Back from a specialist in telemedicine equipment who sells to hospitals through dealers. He needs a cart for stroke wards and emergency rooms. A nurse pushes it to the bed, and a neurologist elsewhere examines the patient by video. It has a cabinet on castors, a 21.5 inch screen, a keyboard with trackball, and a camera with 18x zoom that the distant doctor can pan and tilt. Volume is 80 a year.

What he asks:
- One nurse moves it: 90 kg at most, through a 1,000 mm door whichever way the castors stand, and under 2,000 mm when lowered.
- Keyboard at 900 mm or less when lowest. Keyboard, screen and camera rise by at least 250 mm within 20 s, with 5 kg on the worktop, and stay put without power.
- Pan 150° either way at 90°/s. Tilt from 25° below level to 80° above, at 80°/s.
- Three hours of calls away from the wall. Mains 230 V, 300 W.
- IEC 60601-1: stable on a 10° slope, and under a push of 15% of its weight at 1.5 m. 120 mm left for an arm under anything that comes down.
- The handle takes a 150 N push, also at one end, and 300 N of leaning.
- Wiped daily with disinfectant. Liquid spilt on the cabinet must not reach mains parts.
- Connections: C14 inlet, RJ45, DIN 42801 earth pin, two USB sockets at the screen. Screen on VESA 100, camera on 1/4-20 UNC.
- Dealers change fuses, battery and computer on the ward, with the cabinet in place.
- Camera spares for ten years. His last camera was discontinued after three.

He lists it at about €14,000, so our works cost should stay near €6,000. We are a small sheet-metal and machining shop: no money for moulds, and our edge-finishing drum takes nothing longer than 300 mm.

**Design reasoning**

**Upright, yet through the door**

The push test sets the base. A push of 15% of the weight at 1,500 mm needs the centre of mass 0.15 × 1,500 = 225 mm inside every tipping line. The wheels trail 40 mm, and the worst case has them all trailed inward. With the castors 450 mm apart at both ends, the side margin is 225 − 40 = 185 mm, which fails. With 450 in front and 650 behind it would be 231 mm, but 5 kg placed 100 mm to one side moves the centre of mass by 5 × 100 / 83 = 6 mm and would use up what is over. So I put the front pair 500 apart and the rear pair 700, on two legs of the base plate. For a centre of mass on the centreline, midway between the axles, the side line then lies 295 mm away, less 40, so 255 mm. Front and rear give 284 − 40 = 244 mm. With a castor and its pedal swung outward on each side, the cart is about 920 mm wide.

My mass budget is 70 kg. Adding up the pieces gives nearer 78 kg, still an estimate, so I take 78 for stability: the push is 0.15 × 78 × 9.81 = 115 N.

Everything heavy goes on the deck: battery, transformer, charger, and the computer on a shelf above the charger. The deck is a 15 mm plate of 6061, routed and tapped. A welded tube frame would need a jig and still want a floor on top. The cabinet is a folded hood of 2 mm 5052. Hood, lid and hatches weigh some 5 kg; in steel of that gauge they would weigh 15, and the column would add another 7, which breaks the 90 kg limit.

**One lift for keyboard, screen and camera**

If all three rise together, one drive and one guide do it. The moving part weighs about 24 kg, so with 5 kg on the worktop I lift 285 N; someone leaning on the handle makes it 585 N. A gas spring is cheap and needs no current, but its force is fixed. The nurse would have to make up the 50 N between a loaded and an empty worktop, and work a lock. A bought telescopic column costs too much for the €6,000 aim, and ten leads have to rise inside it.

So I build the lift from two folded sheets. A 4 mm channel, the mast, is bolted to the deck and carries two size 15 rails. The column is a 250 × 130 mm sleeve of 2 mm sheet on four carriages, 240 mm apart in height. Folded walls are never quite parallel, so the right-hand carriages float 1 mm either way and the column's screws sit in slots. At full height the column's lower end is still 23 mm below the lid's underside, so no gap opens.

A Tr16×4 screw drives it. A ball screw would run easier but would need a brake; at an efficiency of about 0.35 this one locks itself. The 12 V gear motor gives 1.5 N m, hence 2π × 0.35 × 1.5 / 0.004 = 825 N, which I rate at 800. At 225 rpm the speed is 15 mm/s. Two reed switches end the travel after 296 mm, and the mast's slot stops the nut bracket 2 mm further on at each end. The leads rise through an energy chain behind a sheet guard, clear of the screw.

The console hangs on two Z-shaped arms of 5 mm steel. A 300 N lean on the middle of the handle acts 401 mm ahead of each arm's cross web, so it twists each web with 150 × 0.401 = 60 N m. On a 92 × 5 mm section that is 3 × 60,000 / (92 × 25) = 78 MPa in shear. At 4 mm it would be about 122, close to the 136 at which S235 yields. The drawer passes over the handle with 3 mm to spare.

**A screen housing that holds the controls**

A finished monitor on the VESA holes would be the quick way, but lift switch, power button, loudspeakers and USB sockets would then need a second box. I take a bare panel and build a folded pan with a bezel routed from ABS plate. The lift switch springs back to the middle, so letting go stops the lift.

**A camera we can keep repairing**

A complete pan-tilt camera would save much drawing work, but it is exactly what the customer lost after three years. I buy the zoom block with its video board. Around it go 6802 bearings, GT2 belts and two equal 36 mm steppers, with printed nylon housings, as 80 sets don't pay for a mould.

A stepper gives 0.03 N m at speed. Pan is geared 14 to 98 teeth, so 0.03 × 7 = 0.21 N m. Half a kilogram at a radius of about 50 mm, brought to 100°/s in 0.1 s, takes about 0.02. Tilt is geared 14 to 70, for 0.15 N m. The zoom block sits so that the head balances on its axis, which leaves the motor only inertia, friction and the leads to move. The leads pass through hollow joints and lie in slack coils; their drag has to be tested.

**Power, air and liquid**

A call takes about 80 W, for which the battery gives 7.1 A, or 85 W. A 12 V 35 Ah lead battery holds 420 Wh; with 75% usable, that is 3.7 hours. Lithium would be lighter, but it costs more, and 10.5 kg low on the deck does no harm. On the mains, a call plus charging takes 80 + 7 × 14.6 = 182 W, or about 215 W at 85% efficiency. A 400 VA isolation transformer covers that and the peaks. With the lift at its current limit all loads together draw 14.6 A, and charging an empty battery as well would make (14.6 × 12 + 102) / 0.85 = 326 W. So the power board pauses the charging while the lift runs, which leaves 14.6 × 12 / 0.85 = 206 W.

A fan in the rear panel blows in through a filter, and the air leaves by 19 slots in the deck's front, which also drain. On the lid a rubber kerb, 6 mm high, surrounds the column. Alone it would divert liquid but not seal, so a soft lip on top of it closes the 3 mm to the column. Against what still creeps in, a folded splash guard stands behind the mains outlets on the deck and roofs them; the charger's terminals lie under the computer's shelf.

**Making and putting together**

Nearly everything large is laser-cut aluminium sheet, folded where needed and powder coated where it shows. Of the sheet parts that hands touch, small ones are tumbled in the 300 mm drum, larger folded ones are brushed as flat blanks, and large flat covers have their rims broken on the router. Blocks are sawn from bar, then drilled or milled, and the camera's shafts are turned.

Assembly runs upward: castors, the mast with its complete drive, the supply units, then the hood lowered over the mast. The column, console, screen and pedestal with its camera follow, and the battery goes in from behind, before rear panel and hatches close the cabinet. For service, a hatch opening of 330 × 280 mm in each tapering side wall reaches fuses, computer, charger and transformer. The battery is behind the rear panel, the lift motor behind the column's covers.

**Where it stands against the request**

- Mass, 90 kg: 78 by estimate; to be weighed.
- Door: met, about 920 mm wide. Height: met, 1,720 mm when lowered. Raised it is 2,018, so it must travel lowered.
- Keyboard: met, 806 mm. Lift: met by calculation, 296 mm of travel, 250 of it in 17 s, with 5 kg aboard. Holding without power follows from the screw; to be tested under vibration.
- Pan: 170° either way at 100°/s. Tilt: −30° to +90° at 90°/s. Ranges met; speeds to be tested with the leads in.
- Three hours: 3.7 by estimate with a new battery; to be tested. At 80% of its capacity, where a lead battery counts as worn out, 0.8 × 3.7 = 2.96 just misses, so it must be changed before then.
- 300 W: met by calculation, about 215 W in a call with charging, and 206 W with the lift at its current limit, as charging then pauses.
- Push test: to the sides 255 mm against 225 with the load in the middle, and 255 − 6 = 249 with 5 kg placed 100 mm to one side. Front and rear have the least to spare, 244 mm against 225, and only if the centre of mass lies midway between the axles. It may be 244 − 225 = 19 mm off, and 5 kg on the middle of the worktop, 86 mm ahead, uses up 5 × 86 / 83 = 5 of them toward the front. Its place has to be worked out from the pieces before release; if it is further off, battery or castors must move. This is my thinnest margin, so to be tested: the finished cart has to be weighed on its wheels and pushed, that way too. On a 10° slope the centre of mass may lie as high as 244 / tan 10° = 1,384 mm, or 225 / tan 10° = 1,276 mm if it is those 19 mm off, and it lies below both even when raised: with the base plate's 15 kg put at the deck's height, the 18 kg of battery, transformer, charger and computer as high as the lid, the other 21 kg that stay down at the mast's top, and the 24 kg that rise at the very top, it is (15 × 165 + 18 × 530 + 21 × 1,220 + 24 × 2,018) / 78 = 1,103 mm.
- Arm gap: met. Measured from the deck, the handle screws end at 598 − 101 = 497 mm and the lid at 365, which leaves 132 mm where the lower switch ends the travel, and 130 at the mechanical stop, 2 mm further down. With the console 10 mm lower on the column it would be 120 there, with nothing over for coat and tolerances. The lift can still press with 240 N of its own weight and up to 220 N from the drive. There is no emergency stop, but letting go of the switch stops the lift, and the power button cuts the motor's supply. The lift must back up by itself when blocked on its way down, and that is missed. How the power board notices the obstacle has to be worked out; at what current, and after what force, has to be tested, as the current rises only once the whole 240 N rests on the obstacle.
- Handle: the arms hold a lean on its middle; a lean nearer one end, the whole path, and the 150 N push, to be load tested.
- Wiping and spills: to be tested, above all the lip on the kerb, which has to stay tight while the column slides through it. The camera has no seals and takes only a damp cloth. Its acrylic window must be tried with the ward's disinfectant.
- Connections, VESA 100 and 1/4-20: met. Ward service: to be tried. The battery stands right at its opening, but the computer stands some 65 mm ahead of its hatch and has to come out past the column.
- Ten years of camera spares: the printed, turned and laser-cut parts can be made again at any time. Zoom block, video board, steppers and the camera board's driver chips depend on their suppliers, so the target is met only with a stock of all four.
- Cost: not costed. The folded lift, lead battery, printed camera and absence of moulds serve it.

The loudspeakers fire through the back of the housing; whether the patient hears them well enough is also to be tested.

The model below doesn't have the lift's backing up yet, and that holds up its release, as does the centre of mass until its place is worked out.

design.py (build123d, millimetres) builds the pieces and their assembly, and ends with product, the parts list, where each made piece names the folder of its shop programs. Its other words: bodies: what moves as one, the first standing still; joins: how the copies of a body hold; joints: a tree, each at 0 in the pose drawn; holds_by: the pair that keeps a setting, or hand, or load; stops: copies that meet at the end of a range; couples: gears, screws, belts and cables; rolls: how it runs on the floor; cables: drawn only; order: each copy with the way it comes from, and how far; show: about six seconds of the product at work; along: threaded on before the wire is fixed; carries: the load of its use; yearly: how many are made in a year; spec: the ratings, loads, sizes and flows of such a product; drives: what moves each axis; tools: tool points with their payload; unit: two parts of one bought reducer or screw. Part 1 of 5:

FILE: design.py
"""Telemedicine cart: a cabinet on castors, a lifting column with console and monitor, and a pan-tilt camera.

Cabinet, mast and column are measured from the deck (the base plate's top) and the column's front face.
Console, monitor, pedestal and camera each have an origin of their own.
"""

import math
from functools import cache

from build123d import *


RIGHT, REAR, UP = Vector(1, 0, 0), Vector(0, 1, 0), Vector(0, 0, 1)
LEFT, FRONT, DOWN = -RIGHT, -REAR, -UP
SIDES = (-1, 1)


def seat(x, y, z, way=UP):
    """The place of a screw, nut or fitting: its origin lies on the work, and its z points away from it."""
    return Location(Plane((x, y, z), z_dir=way))


def behind(seats, depth):
    """The matching places on the far face of a wall of that depth."""
    return [place * Pos(0, 0, -depth) * Rot(180, 0, 0) for place in seats]


def within(frame, seats):
    return [frame * place for place in seats]


def grid(x, y, across, along):
    return [(x + i * across / 2, y + k * along / 2) for i in SIDES for k in SIDES]


def ring(radius, count, start=0):
    return [(radius * math.cos(a), radius * math.sin(a)) for a in (math.radians(start + k * 360 / count) for k in range(count))]


def both_sides(half):
    """A symmetric outline, anticlockwise, from its right half."""
    return [(-x, y) for x, y in reversed(half)] + list(half)


# Standard sizes
PITCH = {2: 0.4, 3: 0.5, 4: 0.7, 5: 0.8, 6: 1, 8: 1.25, 10: 1.5}
CLEAR = {2: 2.4, 2.2: 2.4, 2.9: 3.2, 3: 3.4, 3.5: 4, 4: 4.5, 5: 5.5, 6: 6.6, 8: 9, 10: 11}
PILOT = {2.2: 1.7, 2.9: 2.3, 3.5: 2.8}  # for tapping screws in plastic
CLINCH = {3: (4.2, 6.3, 1.5), 4: (5.4, 7.9, 2), 5: (6.4, 8.7, 2), 6: (8.7, 11, 4)}  # hole, body, height
THIN, SHEET = 1.5, 2  # aluminium sheet, bent at a radius of its thickness
LEAD_IN, SMALL_LEAD_IN = 0.5, 0.3  # chamfers of seats and journals
EDGE_BREAK = 0.3  # of cut edges that a hand meets
GASKET_T, GASKET_GAP = 3, 2  # foam, free and squeezed

# Castors and base plate
CASTOR_HEIGHT, WHEEL_D, WHEEL_WIDTH, TRAIL, CASTOR_TURNS = 150, 125, 32, 40, (40, 40, 220, 40)
PEDAL_PIVOT = (56, 129)  # behind the swivel axis, above the floor
FRONT_CASTOR, REAR_CASTOR = (250, -298), (350, 270)
CASTORS = [(s * x, y) for x, y in (FRONT_CASTOR, REAR_CASTOR) for s in SIDES]
PLATE_T, PLATE_RIM, PLATE_CORNER, PLATE_CHAMFER = 15, 16, 5, 3
LEG_ROOT, LEG_FILLET, LEG_CORNER = (200, 150), 40, 20  # the plate's legs over the rear castors
DECK_VENT, DECK_VENTS = (10, 36), [(k * 20, -304) for k in range(-9, 10)]  # outlets for air and spilt liquid, clear of all mains parts
DECK = Pos(0, 0, CASTOR_HEIGHT + PLATE_T)
CASTOR_BOLTS = [seat(x, y, 0) for x, y in CASTORS]

# Cabinet
HOOD_FRONT, HOOD_REAR, HOOD_HEIGHT = -330, 280, 363
HOOD_HALF = [(240, HOOD_FRONT), (295, -270), (295, -110), (178, HOOD_REAR)]
HOOD_OPENING, LINTEL_H = 140, 25  # half the width of the rear opening, and the strip that closes its top
FOOT_WIDTH, FOOT_SCREW_IN = 25, 16  # flanges under the side walls
HOOD_FEET = [(Plane((Vector(a) + Vector(b)) / 2, x_dir=UP.cross(Vector(b) - Vector(a)), z_dir=Vector(b) - Vector(a)), length, spots)
             for k, length, spots in ((1, 100, [0]), (2, 260, [-105, 105]))
             for a, b in (HOOD_HALF[k:k + 2], [(-x, y) for x, y in HOOD_HALF[k:k + 2][::-1]])]
HOOD_SCREWS = [seat(*plane.from_local_coords((FOOT_SCREW_IN, -PLATE_T, along)), DOWN) for plane, _, spots in HOOD_FEET for along in spots]
PANEL_W, PANEL_H, PANEL_X, PANEL_Z, PANEL_GAP, PANEL_LAP = 213, 144, 119.5, 274, 0.8, 18
PANELS = [Pos(s * PANEL_X, HOOD_FRONT, PANEL_Z) for s in SIDES]
PANEL_STUDS = [seat(x, SHEET, z, REAR) for x, z in grid(0, 0, PANEL_W - PANEL_LAP, PANEL_H - PANEL_LAP)]
GAUGE = Location(Plane((54, 0, 0), RIGHT, FRONT))  # on the left panel
GAUGE_HOLE = 52.5

# Service hatches in the two tapering walls
HATCH_OPENING, HATCH_LAP, HATCH_Z = (330, 280), 18, 190
HATCH_SIZE = [size + 2 * HATCH_LAP for size in HATCH_OPENING]
HATCHES = [Location(Plane(plane.from_local_coords((0, HATCH_Z, 0)), plane.z_dir, -plane.x_dir)) for plane, _, _ in HOOD_FEET[2:]]
HATCH_HOLES = [seat(i * (HATCH_OPENING[0] + HATCH_LAP) / 2, k * (HATCH_OPENING[1] + HATCH_LAP) / 2, GASKET_GAP + SHEET)
               for i in (-1, 0, 1) for k in (-1, 0, 1) if i or k]
HATCH_SCREWS = [hatch * hole for hatch in HATCHES for hole in HATCH_HOLES]

# Rear panel and what it carries
REAR_FACE, REAR_HALF, COVER_STACK = HOOD_REAR + GASKET_GAP + SHEET, 168, SHEET + GASKET_GAP + SHEET  # cover, gasket and wall
REAR_SCREWS = [seat(s * 154, REAR_FACE, z, REAR) for s in SIDES for z in (25, 182, 339)] + [seat(0, REAR_FACE, HOOD_HEIGHT - LINTEL_H / 2, REAR)]
FAN, FAN_HOLES, FILTER_T = Location(Plane((0, REAR_FACE, 285), RIGHT, REAR)), 71.5, 4  # 80 mm fan
FAN_SCREWS = [FAN * Pos(x, y, FILTER_T) for x, y in grid(0, 0, FAN_HOLES, FAN_HOLES)]
INLET, INLET_CUT, INLET_EAR, FLANGE_T = Location(Plane((100, REAR_FACE, 225), RIGHT, REAR)), (28, 48), 20, 3  # IEC 60320 C14
INLET_MOUTH = Pos(0, 12)
INLET_SCREWS = [INLET * Pos(s * INLET_EAR, 0, FLANGE_T) for s in SIDES]
NETWORK, NETWORK_D, NETWORK_EARS = Location(Plane((-100, REAR_FACE, 225), RIGHT, REAR)), 24, [(-9.5, 12), (9.5, -12)]  # D size
NETWORK_SCREWS = [NETWORK * Pos(x, y, FLANGE_T) for x, y in NETWORK_EARS]
EARTH_PIN = seat(100, REAR_FACE, 290, REAR)  # DIN 42801
VENT_SLOT, VENT_PITCH = 4, 10

# Supply and computer on the deck
BATTERY_Y, BATTERY_SIZE, PAD_T, STRAP_W = 207, (195, 130, 165), 4, 25
TRAY_W, TRAY_D, TRAY_H, STRAP_SLOT_Z = 203, 138, 30, 20
CUSHIONS = [Location(Plane((0, s * (TRAY_D / 2 - SHEET), 18), RIGHT, FRONT * s)) for s in SIDES]  # take up the battery's tolerance
TRAY_SCREWS = [seat(x, y, SHEET) for x, y in grid(0, 0, 150, 90)]
TRANSFORMER_AT, TRANSFORMER_H = (-120, -205), 70  # it balances the shelf across the cart
CHARGER_AT, EAR_T = (110, -210), 2
CHARGER_SCREWS = [seat(x, y, EAR_T) for x, y in grid(0, 0, 228, 90)]
SHELF_W, SHELF_D, SHELF_H, SHELF_FOOT = 260, 150, 110, 22
SHELF_SCREWS = [seat(x, y, SHEET) for x, y in grid(0, 0, SHELF_W + 26, 110)]
COMPUTER_SCREWS = [seat(x, y, EAR_T) for x, y in grid(0, 0, 214, 100)]
OUTLETS_AT, SHUNT_AT, FUSE_AT, GAUGE_FUSE_AT = (130, -85), (-168, 60), (165, 70), (193, 65)
LUG_T, LUG_END, STUD_FLANGE = 1, (17, 0, 2.2), 1  # ring lugs, each on a screw or stud of its own, on metal that is masked from the coat
EARTH_POINTS = [Pos(212, 25 - 20 * k) * Rot(0, 0, 180) for k in range(4)]  # from the inlet; to the pin, the hood and the column
HOOD_EARTH = Location(Plane(HOOD_FEET[0][0].from_local_coords((SHEET, 200, 50)), UP, HOOD_FEET[0][0].x_dir))
PIN_LUG = Location(Plane(EARTH_PIN.position + FRONT * SHEET, RIGHT, FRONT))
OUTLET_SCREWS = [seat(s * 98, 0, EAR_T) for s in SIDES]
SPLASH_W, SPLASH_D, SPLASH_H, SPLASH_FOOT = 176, (-27, 25), 74, 12  # a roof over the outlets, on a wall toward the column
SPLASH_SCREWS = [seat(s * 70, SPLASH_D[1] + 7.5, THIN) for s in SIDES]
SHUNT_SCREWS = [seat(0, s * 52, EAR_T) for s in SIDES]
FUSE_SCREWS = [seat(0, s * 38, EAR_T) for s in SIDES]
GAUGE_FUSE_SCREWS = [seat(0, s * 25, EAR_T) for s in SIDES]
POWER_BOARD_AT, POWER_BOARD_SIZE, BOARD_T, SPACER_H = (-150, -76), (140, 90), 1.6, 10
POWER_BOARD_HOLES = grid(0, 0, 130, 80)
POWER_SOCKETS = {"supply": (61, -18), "computer": (50, 36), "camera": (-14, 36), "monitor": (6, 36),
                 "lift motor": (1, -11.3), "upper limit": (-10, -40), "lower limit": (12, -40), "switches": (32, -39), "charging": (56, -32)}
BATTERY, CHARGER, COMPUTER = Pos(0, BATTERY_Y), Pos(*CHARGER_AT), Pos(*CHARGER_AT, SHELF_H)
POWER_BOARD = Pos(*POWER_BOARD_AT, SPACER_H)
BOARD_SPACERS = [Pos(*POWER_BOARD_AT) * Pos(x, y) for x, y in POWER_BOARD_HOLES]

# Mast and lift. The lever switch on the bezel works it
LIFT_RANGE = (-2, 298)  # at the lower stop, 130 is left for an arm between handle and cabinet; IEC 60601-1 asks for 120
MAST_HALF, MAST_FRONT, MAST_REAR, MAST_TOP, MAST_T, MAST_BEND = 99, 12, 108, 1055, 4, 5
MAST_FOOT_T, MAST_FOOT_Y, MAST_FOOT_HALF = 10, (-22, 132), 132
MAST_BOLTS = [seat(s * 118, y, MAST_FOOT_T) for s in SIDES for y in (-8, 118)]
MAST_PORT_X, MAST_PORT_Z, MAST_PORT = 45, 29, (56, 20)
MAST_PORTS = [(s * MAST_PORT_X, MAST_PORT_Z) for s in SIDES]
BRACE_H, BRACE_Z = 50, (280, 1005)
RAIL_Y, RAIL_Z, RAIL_LENGTH, RAIL_SEAT, RAIL_PITCH, CARRIAGE_H = 60, 405, 640, 7.2, 60, 24  # profile rail, size 15
RAIL_HOLES = [20 + k * RAIL_PITCH for k in range(11)]
RAIL_SCREWS = [seat(s * (MAST_HALF + RAIL_SEAT), RAIL_Y, RAIL_Z + z, RIGHT * s) for s in SIDES for z in RAIL_HOLES[::2]]
CARRIAGE_Z, CARRIAGE_HOLES = (465, 705), 26
FLOAT = 1  # either way, for the error of the folds: across in the right rail's carriages, and in the slots of the column's screws
SCREW_Y, SCREW_D, SCREW_LEAD, JOURNAL_D = 46, 16, 4, 10  # Tr16x4
BLOCK_W, BLOCK_D, BLOCK_H, BLOCK_SCREW_X, BLOCK_THREAD = 64, 60, 16, 24, 14
BLOCK_BACK = MAST_FRONT + MAST_T - SCREW_Y
MOTOR_BLOCK_Z, LOWER_BLOCK_Z, UPPER_BLOCK_Z = 467, 519, 935
LIFT_BEARING, BLOCK_BORE, BLOCK_PLAY = (10, 16.4, 30, 9), 24, 0.02  # 6200: bore, inner ring, outside, width; seats H7, as only the turning ring is pressed
MOTOR_PILOT, MOTOR_PCD = 25, 35
BLOCK_TAPS = [seat(s * BLOCK_SCREW_X, BLOCK_BACK, BLOCK_H / 2, FRONT) for s in SIDES]
BLOCK_SCREWS = [seat(s * BLOCK_SCREW_X, MAST_FRONT, z + BLOCK_H / 2, FRONT) for z in (MOTOR_BLOCK_Z, LOWER_BLOCK_Z, UPPER_BLOCK_Z) for s in SIDES]
MOTOR_SCREWS = [seat(x, y, BLOCK_H) for x, y in ring(MOTOR_PCD / 2, 4, 45)]
COUPLING_Z, COUPLING_L = 485, 32
COUPLING_SCREWS = [seat(0, flat + 6, z, REAR) for flat, z in ((3.5, 7), (4.5, 25))]
BRACKET_Z, BRACKET_W, BRACKET_H, BRACKET_REAR, TONGUE_W, TONGUE_L = 611, 52, 25, 26, 30, 18  # z: its middle
BRACKET_FRONT = SHEET - SCREW_Y
NUT_D, NUT_FLANGE, NUT_PCD, BRACKET_SCREW_X, BRACKET_THREAD = 28, 12, 38, 8, 14
NUT_HOLES = [seat(x, y, -BRACKET_H / 2 - NUT_FLANGE, DOWN) for x, y in ring(NUT_PCD / 2, 6)]
NUT_BORE, RIDGE_W, RIDGE_H = 30, 8, 1.5  # the bracket rocks on the nut's flange by a ridge, so that the nut stays square on its screw
NUT_SCREW, SHOULDER_SEAT, NUT_THREAD = (5, 14, 4, 8), (5.2, 1.5), 10  # two shoulder screws keep the nut from turning: shoulder and thread, each with its length
NUT_SEATS = [seat(s * NUT_PCD / 2, 0, -BRACKET_H / 2, DOWN) for s in SIDES]
NUT_TAPS = [place * Pos(0, 0, -SHOULDER_SEAT[1]) for place in NUT_SEATS]
NUT_SCREWS = [tap * Pos(0, 0, NUT_SCREW[1]) for tap in NUT_TAPS]
BRACKET_TAPS = [seat(s * BRACKET_SCREW_X, BRACKET_FRONT, 0, FRONT) for s in SIDES]
MAGNET, MAGNET_POCKET = seat(BRACKET_W / 2, -20, -5, RIGHT), (6.1, 3)
LIMIT_REACH, OVERTRAVEL = 14, 2  # a reed switch opens while the magnet is still this far from its middle, and so much before the stop
LIMITS = [Pos(36, MAST_FRONT + MAST_T, BRACKET_Z + MAGNET.position.Z + end + s * (LIMIT_REACH - OVERTRAVEL)) for s, end in zip(SIDES, LIFT_RANGE)]
LIMIT_T, LIMIT_SETTING = 12, 4  # the switches slide on their slots
LIMIT_HOLES = [seat(0, LIMIT_T, s * 9, REAR) for s in SIDES]
LIMIT_SCREWS = [limit * hole for limit in LIMITS for hole in LIMIT_HOLES]
GUARD_HALF, GUARD_Y, GUARD_TOP, GUARD_THREAD = 88, SCREW_Y + BLOCK_BACK + BLOCK_D, 960, 8
GUARD_TAPS = [seat(s * BLOCK_SCREW_X, BLOCK_BACK + BLOCK_D, BLOCK_H / 2, REAR) for s in SIDES]
GUARD_SCREWS = [Pos(0, SCREW_Y + THIN, z) * tap for z in (LOWER_BLOCK_Z, UPPER_BLOCK_Z) for tap in GUARD_TAPS]
BRACKET = Pos(0, SCREW_Y, BRACKET_Z)

# The energy chain hangs in a U behind the guard, from the guard's left side to a bracket in the column
CHAIN_R, CHAIN_INSIDE, CHAIN_H, CHAIN_END, CHAIN_EAR_T, LOOP_Z = 63, (15, 20), 20, (24, 30, 30), 3, 750
CHAIN_ENDS = [Pos(s * CHAIN_R, GUARD_Y + THIN, z) for s, z in zip(SIDES, (935, 1090))]  # fixed, moving
CHAIN_Y = GUARD_Y + THIN + CHAIN_END[1] / 2
CHAIN_HOLES = [seat(s * 17.5, CHAIN_EAR_T, 0, REAR) for s in SIDES]
CHAIN_SCREWS = [within(end, CHAIN_HOLES) for end in CHAIN_ENDS]
RISER_Y, ARCH_Z, TIE_SLOT = 28, 990, (5, 14)  # the harness is tied up the mast's front, and arches over the guard
TIE_SLOTS = [(side * CHAIN_R + s * 10, z) for side in SIDES for s in SIDES for z in (300, 510, 720, 930)]  # on the right, for the limit switches' leads

# Column
COLUMN_HALF, COLUMN_BEND = MAST_HALF + CARRIAGE_H + SHEET, 6
COLUMN_D, COLUMN_LIP, COLUMN_BOTTOM, COLUMN_TOP, COLUMN_GAP = 130, 26, 42, 1285.5, 3
SEAL_T, SEAL_W, LIP_T, LIP_PLAY = 6, 15, 1, 0.05  # round the column, on the lid: a kerb, and on it a soft lip
CARRIAGE_SCREWS = [seat(s * COLUMN_HALF, y, z, RIGHT * s) for s in SIDES for at in CARRIAGE_Z for y, z in grid(RAIL_Y, at, CARRIAGE_HOLES, CARRIAGE_HOLES)]
COVER_HALF, COVER_SPLIT, COVER_SCREW_X = 117, 440, 106
LOWER_COVER_SCREWS = [seat(s * COVER_SCREW_X, COLUMN_D + THIN, z, REAR) for s in SIDES for z in (52, 425)]
UPPER_COVER_SCREWS = [seat(s * COVER_SCREW_X, COLUMN_D + THIN, z, REAR) for s in SIDES for z in (456, 863, 1270)]
STRIP_W, STRIP_T, STRIP_BOTTOM, STRIP_HEAD = 44, 5, 575, 130
MIC_Z, MIC_W, MIC_H, MIC_END, MIC_D, MIC_WALL = 799, 226, 30, 12, 45, 2.5
MIC_RADIUS = ((MIC_W / 2) ** 2 + (MIC_D - MIC_END) ** 2) / (2 * (MIC_D - MIC_END))
MIC_WINDOW, MIC_SPREAD, CAPSULE = (17, 8), 27.5, (19, 10, 8)
MICS = [Pos(0, MIC_RADIUS - MIC_D) * Rot(0, 0, k * MIC_SPREAD) * Location(Plane((0, -MIC_RADIUS, 0), RIGHT, FRONT)) for k in (-1, 0, 1)]
MIC_SCREWS = [seat(s * 70, SHEET, 0, REAR) for s in SIDES]
MIC_BAR, MIC_LEAD, LEAD_HOLE = Pos(0, 0, MIC_Z), seat(-102, 0, MIC_Z, REAR), 10  # the hole for the microphones' lead
KEYBOARD_PORT, PLUG_PORT = Location(Plane((-94, 0, BRACKET_Z + 10), RIGHT, REAR)), (28, 16)  # passes a USB plug
CLIP_Y, CLIP_WAY = 20, (7, 3.5)  # both leads run up the column's left front corner, beside the mast
LEAD_CLIPS = [Location(Plane((SHEET - COLUMN_HALF, CLIP_Y, z), REAR, RIGHT)) for z in (700, 860, 1020)]
CAP_T = 3
COLUMN_EARTH = Location(Plane((SHEET - COLUMN_HALF, 97, 1230), DOWN, RIGHT))

# Console, from the underside of its floor
CONSOLE = Pos(0, 0, 598)
CONSOLE_HALF, CONSOLE_FRONT, CONSOLE_H = 252, -245, 43
FLOOR_HALF, FLOOR_WALL = CONSOLE_HALF - THIN, 26
BRACKET_SCREWS = [seat(s * BRACKET_SCREW_X, -STRIP_T - SHEET, BRACKET_Z - CONSOLE.position.Z, FRONT) for s in SIDES]
CONSOLE_SCREWS = [seat(s * CONSOLE_HALF, y, 16, RIGHT * s) for s in SIDES for y in (-200, -50)]
CONSOLE_PORT = CONSOLE.inverse() * KEYBOARD_PORT * Pos(0, 0, -STRIP_T - SHEET)
KEYBOARD_SOCKET, SOCKET_SIZE = Pos(KEYBOARD_PORT.position.X, -90, SHEET), (20, 40, 11)
ARM_X, ARM_T, ARM_WEB, ARM_REAR, ARM_FRONT, ARM_Z = 170, 5, 50, 115, -210, (-50, 42)  # thick enough for a lean of 300 N on the handle
ARM_SCREWS = [seat(s * (COLUMN_HALF + ARM_T), y, z, RIGHT * s) for s in SIDES for y, z in grid(96, -4, 22, 66)]  # their nuts pass behind the carriages
BEAM_W, BEAM_H, BEAM_L, BEAM_Y, BEAM_THREAD = 80, 25, 230, -125, 16
BEAMS = [Pos(s * (ARM_X + BEAM_W / 2), BEAM_Y) * Rot(0, 0, 90 - s * 90) for s in SIDES]
HANDLE_D, HANDLE_WALL, HANDLE_R, HANDLE_LEG = 22, 2, 238, 76
HANDLE_Y, HANDLE_Z = -116, -77  # the drawer passes over it
HANDLE_BLOCK, HANDLE_BLOCK_Y, HANDLE_BORE, HANDLE_SLIT, HANDLE_SCREW_Y = (28, 60, 70), -70, 22.25, 2, 18
HANDLE_BLOCKS = [Pos(s * HANDLE_R, HANDLE_BLOCK_Y, -BEAM_H) * Rot(0, 0, 90 - s * 90) for s in SIDES]
HANDLE_HOLES = [seat(x, y, HANDLE_D / 2) for x, y in grid(0, HANDLE_BLOCK_Y - HANDLE_Y, 2 * HANDLE_R, 2 * HANDLE_SCREW_Y)]
HANDLE_BLOCK_SCREWS = [seat(0, s * HANDLE_SCREW_Y, -HANDLE_BLOCK[2], DOWN) for s in SIDES]
BEAM_SIDE_TAPS = [seat(-BEAM_W / 2, y, -BEAM_H / 2, LEFT) for y in (-70, 0, 70)]
BEAM_TOP_TAPS = [seat(0, s * 90, 0) for s in SIDES]
BEAM_UNDER_TAPS = [seat(HANDLE_R - ARM_X - BEAM_W / 2, end * (HANDLE_BLOCK_Y - BEAM_Y) + s * HANDLE_SCREW_Y, -BEAM_H, DOWN) for end in SIDES for s in SIDES]  # for either side
BEAM_SCREWS = [beam * tap * Pos(0, 0, ARM_T) for beam in BEAMS for tap in BEAM_SIDE_TAPS]
FLOOR_SCREWS = [beam * tap * Pos(0, 0, SHEET) for beam in BEAMS for tap in BEAM_TOP_TAPS]
HANDLE_SCREWS = [place * screw for place in HANDLE_BLOCKS for screw in HANDLE_BLOCK_SCREWS]
HOUSING_HALF, HOUSING_TAB, HOUSING_H, HOUSING_REAR = 160, 179.5, 61, -20
HOUSING_SCREWS = [seat(x, y, SHEET) for x, y in grid(0, -125, 270, 180)]
SLIDE_T, SLIDE_Y, SLIDE_Z, SLIDE_L, DRAWER_TRAVEL = 13, -138, -32, 200, 140
DRAWER_HALF, DRAWER_Z, DRAWER_REAR = HOUSING_HALF - SHEET - SLIDE_T, (-57, -15), -35
DRAWER_FRONT_HALF, DRAWER_FRONT_Z = 157, (-63, -2)
SLIDES = [Pos(s * DRAWER_HALF, SLIDE_Y, SLIDE_Z) * Rot(0, 90 - s * 90, 0) for s in SIDES]
SLIDE_HOLES = (-75, 75)
SLIDE_SCREWS = [seat(s * HOUSING_HALF, SLIDE_Y + y, SLIDE_Z, RIGHT * s) for s in SIDES for y in SLIDE_HOLES]
DRAWER_SCREWS = behind(SLIDE_SCREWS, SHEET + SLIDE_T + THIN)
PULL_W, PULL_D, PULL_T, PULL_Z, PULL_THREAD = 182, 24, 6, -6, 7.5
PULL_TAPS = [seat(s * 40, 0, 0, REAR) for s in SIDES]
PULL = Pos(0, CONSOLE_FRONT, PULL_Z)
PULL_SCREWS = [PULL * tap * Pos(0, 0, SHEET) for tap in PULL_TAPS]

# Keyboard, from the middle of its face. In a row, a negative width is a gap
KEYBOARD, KEYBOARD_W, KEYBOARD_D = Pos(0, -100, CONSOLE_H), 422, 154
KEYBOARD_STUDS = [seat(x, y, -THIN, DOWN) for x, y in grid(0, 0, KEYBOARD_W + 20, 120)]
KEY_PITCH, KEY_LEFT, KEY_GAP, KEY_D = 18.3, -189, 4.5, 11.5
KEY_ROWS = {47: [1] * 15, 18: [-0.5] + [1] * 12 + [1.5, 1], 0: [1] * 12 + [0.75, 1.25, 1], -17: [1.5] + [1] * 11 + [1.5, 1],
            -34: [1.75] + [1] * 10 + [1.25, 1, 1], -51: [1] * 4 + [5] + [1] * 6}
BALL_AT, BALL_D, BALL_RING, MOUSE_KEYS, LAMPS_AT, LAMPS = (146, 28), 38, 45, [(128, -34), (164, -34)], (45, 60), (50, 4)

# Monitor, from the middle of its housing on the column's face
MONITOR = Pos(0, 0, 1108)
MONITOR_W, MONITOR_H, MONITOR_FRONT, BEZEL_RIM, BEZEL_T, BEZEL_CHAMFER, BEZEL_CORNER = 554, 420, -78, 18, 30, 14, 3
SCREEN_W, SCREEN_H, SCREEN_Z, BEZEL_LIP = 476, 268, 23, 2.5
DISPLAY_W, DISPLAY_H, DISPLAY_T, GLASS_T = 496, 292, 10.5, 2
DISPLAY_BACK = BEZEL_LIP + GASKET_GAP + GLASS_T + DISPLAY_T
SPIGOT_IN, SPIGOT_WALL, POCKET_CORNER, SEAT_PLAY = THIN + 0.3, 10, 10, 3
SWITCH_HOLE, SWITCH_WELL, SWITCH_PANEL = 22.3, 40, 5  # 22 mm panel switches
SELECTOR, BUTTON = (Location(Plane((x, MONITOR_FRONT, -166), RIGHT, FRONT)) for x in (0, 214))
CLAMP_L, CLAMP_W, CLAMP_T, CLAMP_PILOT, CLAMP_HOLES, CLAMP_SCREW_Z = 400, 26, 3, 11, (-170, 0, 170), DISPLAY_H / 2 + 10
CLAMPS = [Pos(0, MONITOR_FRONT + DISPLAY_BACK, SCREEN_Z + s * CLAMP_SCREW_Z) * Rot(0, 90 - s * 90, 0) for s in SIDES]
CLAMP_SCREWS = [clamp * seat(x, CLAMP_T, 0, REAR) for clamp in CLAMPS for x in CLAMP_HOLES]
BEZEL_SCREWS = [seat(s * MONITOR_W / 2, MONITOR_FRONT + 24, z, RIGHT * s) for s in SIDES for z in (-140, 140)]
PAN_INSIDE, MOUNT_SIZE, MOUNT_T, VESA, MONITOR_PORT = -STRIP_T - THIN, 210, 3, 100, 40  # VESA 100
VESA_SCREWS = [seat(x, PAN_INSIDE - MOUNT_T, z, FRONT) for x, z in grid(0, 0, VESA, VESA)]
SPEAKERS = [Location(Plane((s * 195, PAN_INSIDE, -110), RIGHT, FRONT)) for s in SIDES]
SPEAKER_HOLES = [(s * 44, 0) for s in SIDES]
SPEAKER_SCREWS = behind([speaker * Pos(x, y) for speaker in SPEAKERS for x, y in SPEAKER_HOLES], THIN)
CONTROLLER, CONTROLLER_HOLES, STANDOFF_H = Location(Plane((-190, -STRIP_T, 40), RIGHT, FRONT)), grid(0, 0, 120, 80), 10
USB_SOCKETS = [Location(Plane((x, -30, -MONITOR_H / 2), REAR, DOWN)) for x in (-205, -160)]  # underneath, for examination devices
USB_SCREWS = [socket * Pos(x, y, FLANGE_T) for socket in USB_SOCKETS for x, y in NETWORK_EARS]
STRIP_SCREWS = [seat(0, SHEET, z, REAR) for z in (MIC_Z, 1000)]

# Pedestal and antennas, from the top of the column's cap
PEDESTAL = Pos(0, 0, COLUMN_TOP + CAP_T)
PEDESTAL_HALF, PEDESTAL_H = [(116, 0), (116, 150), (70, 200)], 76.5
PILLARS, CAP_PORT = grid(0, 72, 170, 76), (0, 95, 36)
PEDESTAL_PORT, HDMI_PORT = Location(Plane((30, PEDESTAL_HALF[-1][1], 38), RIGHT, REAR)), (32, 20)  # the camera's leads leave here with their plugs
ANTENNA_X, ANTENNA_Y, ANTENNA_Z, ANTENNA_REACH, ANTENNA_L, ANTENNA_LEAN = 56, 188, 31, 27, 160, 5.5
ANTENNA_BRACKET = Pos(0, ANTENNA_Y, PEDESTAL_H)
ANTENNA_SEATS = [Location(Plane((s * ANTENNA_X, 0, ANTENNA_Z), UP, RIGHT * s)) for s in SIDES]  # reverse SMA, 1/4-36
SMA_L = 9  # to the socket's face, on which the antenna tightens
ANTENNA_SCREWS, ANTENNA_PORT, ANTENNA_PORT_AT = [seat(s * 38, -1, THIN) for s in SIDES], (28, 9), (0, -2)

# Camera, from the middle of its foot
CAMERA = Pos(0, 100, PEDESTAL_H)
WALL = 2
FOOT_R, FOOT_H, FOOT_FLOOR, BASE_R, BASE_H, BASE_REAR = (70.5, 68), 11, 2.5, (66, 64.3), 44.5, 72
TRIPOD, CAMERA_PEG = seat(0, 22, 0, DOWN), (0, -30)  # 1/4-20 UNC
PEG_D, PEG_H = 4.8, 2.5
TRIPOD_HOLE, TRIPOD_NUT, TRIPOD_POCKET = 6.8, (6.35, 11.1, 5.6), Pos(TRIPOD.position + UP * FOOT_FLOOR)
WINDOW_R, WINDOW_T, WINDOW_Z, WINDOW_ANGLE = 65, 1, (17, 36), 132
FRONT_SCREW = seat(0, -67, 5.5, FRONT)
CHASSIS_Z, CHASSIS_T, DECK_HOLE = 31, 2, 46
CHASSIS_SCREWS = [seat(s * 56, 16, CHASSIS_Z, DOWN) for s in SIDES]
FOOT_SCREWS = [seat(s * x, y, CHASSIS_Z - 3, DOWN) for s in SIDES for x, y in ((54, 60), (50, -27))]
CAMERA_BOARD, CAMERA_BOARD_SIZE, CAMERA_BOARD_HOLES = Pos(0, -27, 6.5), (80, 42), grid(0, 0, 72, 34)
CAMERA_SOCKETS = {"supply": (26, 16), "serial": (35, 1), "video": (-25.5, 17), "pan motor": (-34, -6), "tilt motor": (-34, 6.5),
                  "pan gate": (24, -16), "tilt gate": (-15, 17)}
CHASSIS_PORT = Pos(0, CAMERA_BOARD.position.Y, CHASSIS_Z) * Pos(*CAMERA_SOCKETS["pan gate"])
VIDEO_BOARD, VIDEO_BOARD_HOLES, HDMI_SOCKET = Pos(-28, 48, 6.5), [(-16, -16), (16, 16)], (0, 15, 15, 11, 6)
SOCKET_PANEL, HDMI_WINDOW = (90, 3, 26), (22, 12)  # the foot's rear rises as a panel, and all three leads are plugged in from outside
HDMI_MOUTH = VIDEO_BOARD * Location(Plane((0, HDMI_SOCKET[1] + HDMI_SOCKET[3] / 2, BOARD_T + HDMI_SOCKET[4] / 2), RIGHT, REAR))
PANEL_SOCKETS = {name: Location(Plane((x, BASE_REAR, 18.5), RIGHT, REAR)) for name, x in (("supply", 22), ("serial", 38))}
M8_SOCKET = (8, 10, 11)  # IEC 61076-2-104: thread, and its reach behind and before the panel
JOINT_BEARING, BEARING_LIP, LIP_BORE, SHOULDER_D, BEARING_PLAY = (15, 17.9, 24, 5), 1, 21.5, 17.6, 0.03  # 6802; its thin rings are not pressed
HOUSING_D, HOUSING_FLANGE = 28, (42, 5)
HOUSING_TAPS = [seat(x, y, 0) for x, y in ring(17, 3, 30)]
BELT_PITCH, BELT_W, BELT_T, PITCH_LINE, GAP_W, GAP_DEPTH = 2, 3, 0.7, 0.254, 1.2, 0.76  # GT2
MOTOR_TEETH, PAN_TEETH, TILT_TEETH, TEETH_W, PAN_CENTRES, TILT_CENTRES = 14, 98, 70, 4, 46, 52
STEPPER_D, STEPPER_L, STEPPER_EARS, STEPPER_EAR_T, STEPPER_PILOT = 36.5, 12.5, 43.8, 1.5, 16
STEPPER_SCREWS = [seat(s * STEPPER_EARS / 2, 0, -STEPPER_EAR_T, DOWN) for s in SIDES]
BELT_SETTING, WASHER_T = 0.5, 0.3  # thin screws in the ears' holes of 3.2 let each motor slide this far either way, to set its belt
PAN_MOTOR, PAN_PULLEY_Z, SPINDLE_END, SPINDLE_BORE, SPINDLE_THREAD, SPINDLE_HUB = Pos(0, PAN_CENTRES, CHASSIS_Z), 35.5, 13.5, 8, 12, 58
SPINDLE_NECK, SPINDLE_RELIEF, SPINDLE_COUNTERBORE = 21.3, (10.4, 2), 6
YOKE_Z, YOKE_T, YOKE_R, YOKE_PILOT = 47, 2.5, 57, (16, 2)
PAN_TEETH_TOP = PAN_PULLEY_Z + TEETH_W + LEAD_IN  # the belt slides on from above, over a chamfer
SPINDLE_SCREWS = [seat(x, y, 41.5, DOWN) for x, y in ring(25, 4, 45)]  # driven from below, through the chassis
SPINDLE_BOSS = 15  # from the screws' seats to the top of their bosses on the yoke, which are open so that the powder runs out
VANE_R, LUG_R = 38, (43.5, 45.5)
PAN_SENSOR = Pos(0, -VANE_R, CHASSIS_Z + CHASSIS_T)
SENSOR_DOWN, SENSOR_ACROSS = seat(-8, 0, 2), seat(8, -4.5, 3, FRONT)
TILT_Z, SLOT_HALF, SLOT_FLOOR, SLOT_EDGE, TURRET_Z = 122, 31.5, 63, 67, 45.2
TURRET_SIDE = [(64.2, TURRET_Z), (61, 84), (56.5, 118), (52.5, 134), (43, 153)]  # radius, height
CHEEK_SIDE = [(67, 49), (35, 74), (21, TILT_Z), (15, 143), (0, 150)]  # y, height
EAR_SIDE = [(28, 29), (42, 28), (58, 18)]  # x, radius about the tilt axis
COVER_WALL, COVER_PLAY = 1.8, 0.25
TURRET_SCREWS = [seat(x, y, YOKE_Z, DOWN) for x, y in grid(0, 0, 90, 58)]
DRIVER_WAY, DRIVER_HOLE = Pos(53.5, 0), 6.5  # up through the base: each cover's screws are turned over it, to reach the tilt belt
TILT_PULLEY_X, PULLEY_RECESS, TILT_MOTOR_X = 38.3, 16, 44
TRUNNION_X, TRUNNION_SEAT, TRUNNION_BORE, FLAG_T, FLAG_R, FLAG_ANGLE = 29.5, 40.3, 5.5, 1, 24, 40
LEAD_SLOT, LEAD_GROOVE = (TRUNNION_BORE, 11), 5  # through the left trunnion and along the head's side: the lens block's lead passes with its plug
TILT_RANGE, STOP_R, STOP_PIN, STOP_LUG = (-33, 93), 17.5, (3, 8), (7, 6)  # from stop to stop; the controller keeps within -30 and 90
SEAT_GRIP = 0.02  # of the stop pin in its reamed hole
TILT_STOP = Rot(0, 0, sum(TILT_RANGE) / 2) * Pos(STOP_R, 0, TILT_PULLEY_X + TEETH_W)
TILT_MOTOR = Location(Plane((TILT_MOTOR_X, 0, TILT_Z - TILT_CENTRES), REAR, LEFT))
TILT_SENSOR = Pos(FLAG_T / 2 - TRUNNION_SEAT, 0, TILT_Z - FLAG_R - 7) * Rot(0, 0, -90)
TILT_AXIS = [Location(Plane((0, 0, TILT_Z), UP, RIGHT * s)) for s in SIDES]
TRUNNION_SCREWS = [seat(s * 5, 0, TRUNNION_SEAT) for s in SIDES]

# Camera head, from the tilt axis
HEAD = Pos(0, 0, TILT_Z)
HEAD_HALF, HEAD_CROWN, HEAD_SPLIT = 30.5, 3.5, 30
HEAD_ROWS = [(-41, 29.5), (-4, 31.3), (28, 30.5), (41, 27), (50, 19)]  # y, half the height
LENS_D, LENS_RING, LENS_FRONT = 39, (27, 22), -47
LENS_BLOCK = (44, (-33, 39), 45)  # it lies so that the head is balanced on the tilt axis, and stays when switched off
LENS_SOCKET = (18, 6, 4)  # on its back
LENS_SCREWS = [seat(0, y, -LENS_BLOCK[2] / 2 - 4, DOWN) for y in (-19, 21)]
HEAD_SCREWS = [seat(s * 26, HEAD_SPLIT + 3, 7, REAR) for s in SIDES]

# Tapped holes of the base plate, by thread
DECK_TAPS = {
    8: MAST_BOLTS + [Pos(*TRANSFORMER_AT)],
    5: within(BATTERY, TRAY_SCREWS) + within(CHARGER, SHELF_SCREWS) + EARTH_POINTS,
    4: within(CHARGER, CHARGER_SCREWS) + within(Pos(*OUTLETS_AT), OUTLET_SCREWS) + within(Pos(*SHUNT_AT), SHUNT_SCREWS) + within(Pos(*FUSE_AT), FUSE_SCREWS)
    + within(Pos(*GAUGE_FUSE_AT), GAUGE_FUSE_SCREWS) + within(Pos(*OUTLETS_AT), SPLASH_SCREWS),
    3: BOARD_SPACERS,
}


# Features. Each works on the piece that is being built

def block(xs, ys, zs, mode=Mode.ADD):
    with Locations(tuple(sum(span) / 2 for span in (xs, ys, zs))):
        Box(*(abs(b - a) for a, b in (xs, ys, zs)), mode=mode)


def about(size, middle=0):
    return middle - size / 2, middle + size / 2


def rounds(seats, d, span, mode=Mode.ADD):
    """A round boss at each seat, between two heights above it."""
    with Locations(*(place * Pos(0, 0, sum(span) / 2) for place in seats)):
        Cylinder(d / 2, abs(span[1] - span[0]), mode=mode)


def holes(seats, d, depth, above=1):
    rounds(seats, d, (-depth, above), Mode.SUBTRACT)


def slots(seats, d, way, depth):
    """Holes that are drawn out by the float to either side, along that way."""
    for place in seats:
        raised(oblong(d + 2 * FLOAT, d, d / 2), Plane(place.position, way, Plane(place).z_dir), (-depth, 1), Mode.SUBTRACT)


def tapped(seats, thread, depth):
    """Blind threads; the core drill goes three pitches deeper and leaves its point."""
    core, floor = thread - PITCH[thread], depth + 3 * PITCH[thread]
    holes(seats, thread, depth, 0)
    holes(seats, core, floor, 0)
    with Locations(*behind(seats, floor)):
        Cone(core / 2, 0, core / 2 / math.tan(math.radians(59)), align=(Align.CENTER, Align.CENTER, Align.MIN), mode=Mode.SUBTRACT)


def raised(sketch, plane, span, mode=Mode.ADD):
    """Extrudes a flat sketch between two heights above a plane."""
    extrude(plane.offset(min(span)) * sketch, abs(span[1] - span[0]), dir=plane.z_dir, mode=mode)


def outline(points, radius=0):
    with BuildSketch() as shape:
        Polygon(*points, align=None)
        if radius:
            fillet(shape.vertices(), radius)
    return shape.sketch


def oblong(width, height, radius, centres=((0, 0),)):
    with BuildSketch() as shape:
        with Locations(*centres):
            if 2 * radius < min(width, height):
                RectangleRounded(width, height, radius)
            else:
                SlotOverall(max(width, height), min(width, height), rotation=90 * (height > width))
    return shape.sketch


def turned(profile, mode=Mode.ADD):
    """Revolves (radius, height) points about z."""
    revolve(Plane.XZ * outline(profile), Axis.Z, mode=mode)


def hexagon(across, span, mode=Mode.ADD):
    raised(outline(ring(across / math.sqrt(3), 6)), Plane.XY, span, mode)


def facing_front(y):
    """A plane with x across and y up, whose heights run toward the viewer."""
    return Plane.XZ.offset(-y)


def folded(points, t, radius):
    """The section of a folded sheet: the points lie on one face, and the metal lies left of their way."""
    points = [Vector(p) for p in points]
    normals = [UP.cross(b - a).normalized() for a, b in zip(points, points[1:])]
    pairs = list(zip(normals[:1] + normals, normals + normals[-1:]))
    far = [p + (a + b) * (t / (1 + a.dot(b))) for p, (a, b) in zip(points, pairs)]
    with BuildSketch() as section:
        Polygon(*points, *reversed(far), align=None)
        for near_corner, far_corner, (a, b) in list(zip(points, far, pairs))[1:-1]:
            outer, inner = (near_corner, far_corner) if a.cross(b).Z > 0 else (far_corner, near_corner)
            fillet(section.vertices().sort_by_distance(outer)[0], radius + t)
            fillet(section.vertices().sort_by_distance(inner)[0], radius)
    return section.sketch


def tray(corners, walls, t, plane=Plane.XY):
    """A sheet with a wall folded up from each edge (0: none). Corners are outside sizes, anticlockwise; walls meet corner to corner."""
    corners, bend, gap = [Vector(p) for p in corners], 2 * t, 0.2
    ways = [(b - a).normalized() for a, b in zip(corners, corners[1:] + corners[:1])]
    flat, wings, reliefs = [], [], []
    for k, corner in enumerate(corners):
        before, after = ways[k - 1], ways[k]
        flat.append(corner + (after * bend * bool(walls[k - 1]) - before * bend * bool(walls[k])) / before.cross(after).Z)
        wings.append(t * math.tan(math.radians(before.get_angle(after) / 2)) - gap if walls[k - 1] and walls[k] else 0)
        reliefs.append(t / 2 if before.get_angle(after) < 80 else 0)
    raised(outline(flat), plane, (0, t))
    for k, height in enumerate(walls):
        if height:
            after = (k + 1) % len(walls)
            edge, length = plane * Location(Plane(flat[k], ways[k].cross(UP), -ways[k])), (flat[after] - flat[k]).length
            raised(folded([(-t, 0), (bend, 0), (bend, height)], t, t), Plane(edge), (reliefs[after] - length, -reliefs[k]))
            raised(outline([(t, bend + gap), (bend, bend + gap), (bend, height), (t, height)]), Plane(edge), (-length - wings[after], wings[k]))


def rectangle(xs, ys):
    """Corners whose edges run front, right, rear, left."""
    return [(xs[0], ys[0]), (xs[1], ys[0]), (xs[1], ys[1]), (xs[0], ys[1])]


def hanging(z):
    """A plane for a tray whose walls hang down from that height; its y runs toward the viewer."""
    return Plane((0, 0, z), RIGHT, DOWN)


def pitch_radius(teeth):
    return teeth * BELT_PITCH / (2 * math.pi)


def tip_radius(teeth):
    return pitch_radius(teeth) - PITCH_LINE


def tooth_gaps(teeth, span):
    with BuildSketch() as gaps:
        with PolarLocations(tip_radius(teeth), teeth):
            SlotOverall(2 * GAP_DEPTH, GAP_W)
    raised(gaps.sketch, Plane.XY, span, Mode.SUBTRACT)


HERE = [Location()]


# Cabinet

def make_base_plate():
    (x, y), rear = REAR_CASTOR, HOOD_REAR + PLATE_RIM
    reach = rear - y
    with BuildPart() as plate:
        with BuildSketch() as plan:
            Polygon(*both_sides(HOOD_HALF), align=None)
            offset(amount=PLATE_RIM, kind=Kind.INTERSECTION)
            Polygon(*both_sides([LEG_ROOT, (x + reach, y - reach), (x + reach, rear)]), align=None)
            fillet(plan.vertices().filter_by_position(Axis.Y, y - 2 * reach, rear + 1), LEG_CORNER)
            fillet(plan.vertices().filter_by_position(Axis.Y, 0, y - 2 * reach), LEG_FILLET)
            fillet(plan.vertices().filter_by_position(Axis.Y, 2 * HOOD_FRONT, 0), PLATE_CORNER)
        extrude(amount=-PLATE_T)
        chamfer(plate.faces().sort_by(Axis.Z)[-1].edges(), PLATE_CHAMFER)
        raised(oblong(*DECK_VENT, DECK_VENT[0] / 2, DECK_VENTS), Plane.XY, (-PLATE_T, 0), Mode.SUBTRACT)
        chamfer([edge for vent in plate.faces().sort_by(Axis.Z)[-1].inner_wires() for edge in vent.edges()], EDGE_BREAK)
        holes(CASTOR_BOLTS, CLEAR[10], PLATE_T)
        holes(HOOD_SCREWS, CLEAR[5], PLATE_T)
        for thread, seats in DECK_TAPS.items():
            holes(seats, thread, MAST_FOOT_T + PLATE_T, 0)
        chamfer(plate.faces().sort_by(Axis.Z)[0].edges(), EDGE_BREAK)
    return plate.part


def make_hood():
    relief = 3 * SHEET
    with BuildPart() as hood:
        raised(folded(both_sides(HOOD_HALF + [(HOOD_OPENING, HOOD_REAR)]), SHEET, SHEET), Plane.XY, (0, HOOD_HEIGHT))
        for plane, length, _ in HOOD_FEET:
            raised(outline(rectangle((-1, relief), (-1, relief))), plane, about(length + 2 * SHEET), Mode.SUBTRACT)
            raised(folded([(0, 2 * relief), (0, 0), (FOOT_WIDTH, 0)], SHEET, SHEET), plane, about(length))
        raised(oblong(PANEL_W, PANEL_H, 2, [(s * PANEL_X, PANEL_Z) for s in SIDES]), facing_front(HOOD_FRONT), (-SHEET, 0), Mode.SUBTRACT)
        for hatch in HATCHES:
            raised(oblong(*HATCH_OPENING, 10), Plane(hatch), (-SHEET - 1, 1), Mode.SUBTRACT)
        holes(HOOD_SCREWS, CLINCH[5][0], PLATE_T + SHEET)
        holes(REAR_SCREWS + HATCH_SCREWS, CLINCH[4][0], COVER_STACK + 1)
    return hood.part


def make_lintel():
    """Welded into the top of the rear opening, so that the gasket seals along the lid's edge."""
    with BuildPart() as lintel:
        block(about(2 * HOOD_OPENING), (HOOD_REAR - SHEET, HOOD_REAR), (HOOD_HEIGHT - LINTEL_H, HOOD_HEIGHT))
        holes(REAR_SCREWS, CLINCH[4][0], COVER_STACK)
    return lintel.part


def make_hatch():
    """The seats of its screws are masked from the coat, which earths it."""
    with BuildPart() as hatch:
        raised(oblong(*HATCH_SIZE, 8), Plane.XY, (GASKET_GAP, GASKET_GAP + SHEET))
        holes(HATCH_HOLES, CLEAR[4], SHEET)
    return hatch.part


def make_hatch_gasket():
    with BuildPart() as gasket:
        raised(oblong(*HATCH_SIZE, 8) - oblong(*HATCH_OPENING, 10), Plane.XY, (0, GASKET_T))
        holes(HATCH_HOLES, CLEAR[4], SHEET + GASKET_GAP)
    return gasket.part


def make_lid():
    opening = COLUMN_D + THIN + 2 * COLUMN_GAP
    with BuildPart() as lid:
        raised(outline(both_sides(HOOD_HALF), 2 * SHEET), Plane.XY, (0, SHEET))
        raised(oblong(2 * (COLUMN_HALF + COLUMN_GAP), opening, COLUMN_BEND, [(0, opening / 2 - COLUMN_GAP)]), Plane.XY, (0, SHEET), Mode.SUBTRACT)
    return lid.part


def column_ring(play, t):
    """Lies round the column and its covers, with that play."""
    def column_plan(grow):
        return oblong(2 * (COLUMN_HALF + grow), COLUMN_D + 2 * grow, COLUMN_BEND + SHEET + grow, [(0, COLUMN_D / 2)])

    with BuildPart() as seal:
        raised(column_plan(SEAL_W), Plane.XY, (0, t))
        raised(column_plan(play), Plane.XY, (0, t), Mode.SUBTRACT)
        block(about(2 * (COVER_HALF + min(play, FLOAT))), (COLUMN_D / 2, COLUMN_D + THIN + play), (0, t), Mode.SUBTRACT)
    return seal.part


def make_column_seal():
    """A kerb against what is spilt on the lid. It leaves the lip room to bend."""
    return column_ring(COLUMN_GAP, SEAL_T)


def make_column_lip():
    """Closes the gap between kerb and column. Drawn as the column bends it; free, its opening is smaller."""
    return column_ring(LIP_PLAY, LIP_T)


def make_panel_frame():
    """Lies behind the hood's two openings and takes the panels' studs."""
    with BuildPart() as frame:
        with BuildSketch(Plane.XZ):
            RectangleRounded(2 * PANEL_X + PANEL_W + PANEL_LAP, PANEL_H + 26, 4)
            with Locations(*((s * PANEL_X, 0) for s in SIDES)):
                RectangleRounded(PANEL_W - 2 * PANEL_LAP, PANEL_H - 2 * PANEL_LAP, 6, mode=Mode.SUBTRACT)
        extrude(amount=-SHEET)
        holes([Pos(s * PANEL_X, 0) * stud for s in SIDES for stud in PANEL_STUDS], CLEAR[4], SHEET)
    return frame.part


def make_front_panel():
    with BuildPart() as panel:
        raised(oblong(PANEL_W - 2 * PANEL_GAP, PANEL_H - 2 * PANEL_GAP, 1.5), Plane.XZ, (-SHEET, 0))
    return panel.part


def make_gauge_panel():
    with BuildPart() as panel:
        add(make_front_panel())
        holes([GAUGE], GAUGE_HOLE, SHEET)
    return panel.part


def rear_outline():
    return oblong(2 * REAR_HALF, HOOD_HEIGHT - 4, 6, [(0, HOOD_HEIGHT / 2)])


def make_rear_gasket():
    """Open at the bottom."""
    with BuildPart() as gasket:
        raised(rear_outline(), facing_front(HOOD_REAR), (-GASKET_T, 0))
        block(about(2 * HOOD_OPENING), (HOOD_REAR, REAR_FACE), (0, HOOD_HEIGHT - LINTEL_H), Mode.SUBTRACT)
        holes(REAR_SCREWS, CLEAR[4], SHEET + GASKET_GAP)
    return gasket.part


def make_rear_panel():
    """The fan blows in through its filter; the air passes battery, computer and charger, and leaves through the deck at the front."""
    through = (-SHEET, 0)
    with BuildPart() as panel:
        raised(rear_outline(), facing_front(REAR_FACE - SHEET), through)
        raised(oblong(*INLET_CUT, 2), Plane(INLET), through, Mode.SUBTRACT)
        holes([FAN], 76, SHEET)
        holes([NETWORK], NETWORK_D, SHEET)
        holes([EARTH_PIN], CLEAR[6], SHEET)
        holes(REAR_SCREWS + FAN_SCREWS, CLEAR[4], FILTER_T + SHEET)
        holes(INLET_SCREWS, CLINCH[3][0], FLANGE_T + SHEET)
        holes(NETWORK_SCREWS, CLEAR[3], FLANGE_T + SHEET)
    return panel.part


def make_battery_tray():
    with BuildPart() as pan:
        tray(rectangle(about(TRAY_W), about(TRAY_D)), [TRAY_H] * 4, SHEET)
        raised(oblong(STRAP_W + 5, 4, 2, [(0, STRAP_SLOT_Z)]), Plane.YZ, about(TRAY_W), Mode.SUBTRACT)
        holes(TRAY_SCREWS, CLEAR[5], SHEET)
    return pan.part


def make_battery_pad():
    with BuildPart() as pad:
        raised(oblong(TRAY_W - 10, TRAY_D - 10, 5), Plane.XY, (SHEET, SHEET + PAD_T))
        holes(TRAY_SCREWS, 14, 0, PAD_T)
    return pad.part

def make_shelf():
    """Carries the computer above the charger."""
    leg = SHELF_W / 2
    with BuildPart() as shelf:
        section = folded([(leg + SHELF_FOOT, SHEET), (leg, SHEET), (leg, SHELF_H), (-leg, SHELF_H), (-leg, SHEET), (-leg - SHELF_FOOT, SHEET)], SHEET, SHEET)
        raised(section, Plane.XZ, about(SHELF_D))
        raised(oblong(90, 60, 10, [(0, SHELF_H / 2)]), Plane.YZ, about(SHELF_W), Mode.SUBTRACT)
        holes(SHELF_SCREWS, CLEAR[5], SHEET)
        holes(within(Pos(0, 0, SHELF_H), COMPUTER_SCREWS), CLINCH[4][0], EAR_T + SHEET)
    return shelf.part


def make_splash_guard():
    """Keeps what creeps in at the column off the mains outlets. It is open toward the charger, whose lead has an angled plug."""
    front, wall = SPLASH_D
    with BuildPart() as guard:
        raised(folded([(front, SPLASH_H), (wall, SPLASH_H), (wall, 0), (wall + SPLASH_FOOT, 0)], THIN, THIN), Plane.YZ, about(SPLASH_W))
        holes(SPLASH_SCREWS, CLEAR[4], THIN)
    return guard.part


# Mast and lift

def make_mast():
    slot = [BRACKET_Z + LIFT_RANGE[0] - BRACKET_H / 2, BRACKET_Z + LIFT_RANGE[1] + BRACKET_H / 2]
    front, through = facing_front(MAST_FRONT), (-MAST_T, 0)
    with BuildPart() as mast:
        raised(folded(both_sides([(MAST_HALF, MAST_FRONT), (MAST_HALF, MAST_REAR)]), MAST_T, MAST_BEND), Plane.XY, (MAST_FOOT_T, MAST_TOP))
        raised(oblong(TONGUE_W + 4, slot[1] - slot[0], 2, [(0, sum(slot) / 2)]), front, through, Mode.SUBTRACT)  # its ends stop the lift
        raised(oblong(*MAST_PORT, MAST_PORT[1] / 2, MAST_PORTS), front, through, Mode.SUBTRACT)
        raised(oblong(*TIE_SLOT, TIE_SLOT[0] / 2, TIE_SLOTS), front, through, Mode.SUBTRACT)
        holes(RAIL_SCREWS, CLINCH[4][0], RAIL_SEAT + MAST_T)
        holes(BLOCK_SCREWS, CLEAR[6], MAST_T)
        holes(LIMIT_SCREWS, CLINCH[3][0], LIMIT_T + MAST_T)
    return mast.part


def make_mast_foot():
    with BuildPart() as foot:
        raised(outline(rectangle(about(2 * MAST_FOOT_HALF), MAST_FOOT_Y), 10), Plane.XY, (0, MAST_FOOT_T))
        holes(MAST_BOLTS, CLEAR[8], MAST_FOOT_T)
    return foot.part


def make_mast_brace():
    """Closes the mast's open side."""
    with BuildPart() as brace:
        raised(oblong(2 * MAST_HALF - MAST_T, BRACE_H, 3), Plane.XZ, (-MAST_T, 0))
    return brace.part


def make_bearing_block():
    seat_r, floor = (LIFT_BEARING[2] + BLOCK_PLAY) / 2, BLOCK_H - LIFT_BEARING[3]
    with BuildPart() as bearing_block:
        block(about(BLOCK_W), (BLOCK_BACK, BLOCK_BACK + BLOCK_D), (0, BLOCK_H))
        turned([(0, 0), (BLOCK_BORE / 2, 0), (BLOCK_BORE / 2, floor), (seat_r, floor), (seat_r, BLOCK_H - LEAD_IN), (seat_r + LEAD_IN, BLOCK_H),
                (0, BLOCK_H)], Mode.SUBTRACT)
        tapped(BLOCK_TAPS, 6, BLOCK_THREAD)
        tapped(GUARD_TAPS, 4, GUARD_THREAD)
    return bearing_block.part


def make_harness_guard():
    """Carries the energy chain's fixed end, and keeps its loop off the lead screw and nut."""
    with BuildPart() as guard:
        raised(outline(rectangle(about(2 * GUARD_HALF), (LOWER_BLOCK_Z, GUARD_TOP)), 10), facing_front(GUARD_Y), (-THIN, 0))
        holes(GUARD_SCREWS, CLEAR[4], THIN)
        holes(CHAIN_SCREWS[0], CLINCH[4][0], CHAIN_EAR_T + THIN)
    return guard.part


def make_chain_bracket():
    """Reaches over the mast from the column's right wall, and carries the chain's moving end."""
    end, wall = CHAIN_ENDS[1].position, COLUMN_HALF - SHEET
    with BuildPart() as bracket:
        raised(folded([(wall, end.Y - 25), (wall, end.Y), (end.X - 28, end.Y)], SHEET, SHEET), Plane.XY, about(40, end.Z))
        holes(CHAIN_SCREWS[1], CLINCH[4][0], CHAIN_EAR_T + SHEET)
    return bracket.part


def make_motor_block():
    bore = MOTOR_PILOT / 2
    with BuildPart() as motor_block:
        block(about(BLOCK_W), (BLOCK_BACK, BLOCK_BACK + BLOCK_D), (0, BLOCK_H))
        turned([(0, 0), (bore + LEAD_IN, 0), (bore, LEAD_IN), (bore, BLOCK_H), (0, BLOCK_H)], Mode.SUBTRACT)
        holes(MOTOR_SCREWS, CLEAR[4], BLOCK_H)
        tapped(BLOCK_TAPS, 6, BLOCK_THREAD)
    return motor_block.part


def make_nut_bracket():
    bore, low = NUT_BORE / 2, -BRACKET_H / 2
    with BuildPart() as bracket:
        block(about(BRACKET_W), (BRACKET_FRONT + TONGUE_L, BRACKET_REAR), about(BRACKET_H))
        block(about(TONGUE_W), (BRACKET_FRONT, 0), about(BRACKET_H))
        for s in SIDES:
            block(about(BRACKET_W), (s * RIDGE_W / 2, s * BRACKET_REAR), (low, low + RIDGE_H), Mode.SUBTRACT)
        turned([(0, low), (bore + LEAD_IN, low), (bore, low + LEAD_IN), (bore, -low), (0, -low)], Mode.SUBTRACT)
        holes(NUT_SEATS, *SHOULDER_SEAT)
        tapped(NUT_TAPS, NUT_SCREW[2], NUT_THREAD)
        tapped(BRACKET_TAPS, 6, BRACKET_THREAD)
        holes([MAGNET], *MAGNET_POCKET)
    return bracket.part


# Column

def make_column():
    section = folded(both_sides([(COLUMN_HALF, 0), (COLUMN_HALF, COLUMN_D), (COLUMN_HALF - COLUMN_LIP, COLUMN_D)]), SHEET, COLUMN_BEND)
    with BuildPart() as column:
        raised(section, Plane.XY, (COLUMN_BOTTOM, COLUMN_TOP))
        slots(CARRIAGE_SCREWS, CLEAR[4], REAR, SHEET)
        holes(STRIP_SCREWS, CLEAR[4], SHEET)
        holes(LOWER_COVER_SCREWS + UPPER_COVER_SCREWS, CLINCH[4][0], THIN + SHEET)
        holes(within(CONSOLE, ARM_SCREWS), CLINCH[6][0], ARM_T + SHEET)
        slots(within(CONSOLE, BRACKET_SCREWS), CLEAR[6], RIGHT, STRIP_T + 2 * SHEET)
        holes(within(MONITOR, VESA_SCREWS), CLINCH[4][0], MOUNT_T + THIN + STRIP_T + SHEET)
        holes(within(MIC_BAR, MIC_SCREWS), CLEAR[3.5], SHEET)
        holes([MONITOR * seat(0, 0, 0, FRONT)], MONITOR_PORT, SHEET)
        holes([MIC_LEAD], LEAD_HOLE, 0, SHEET)
        raised(oblong(*PLUG_PORT, PLUG_PORT[1] / 2), Plane(KEYBOARD_PORT), (0, SHEET), Mode.SUBTRACT)
    return column.part
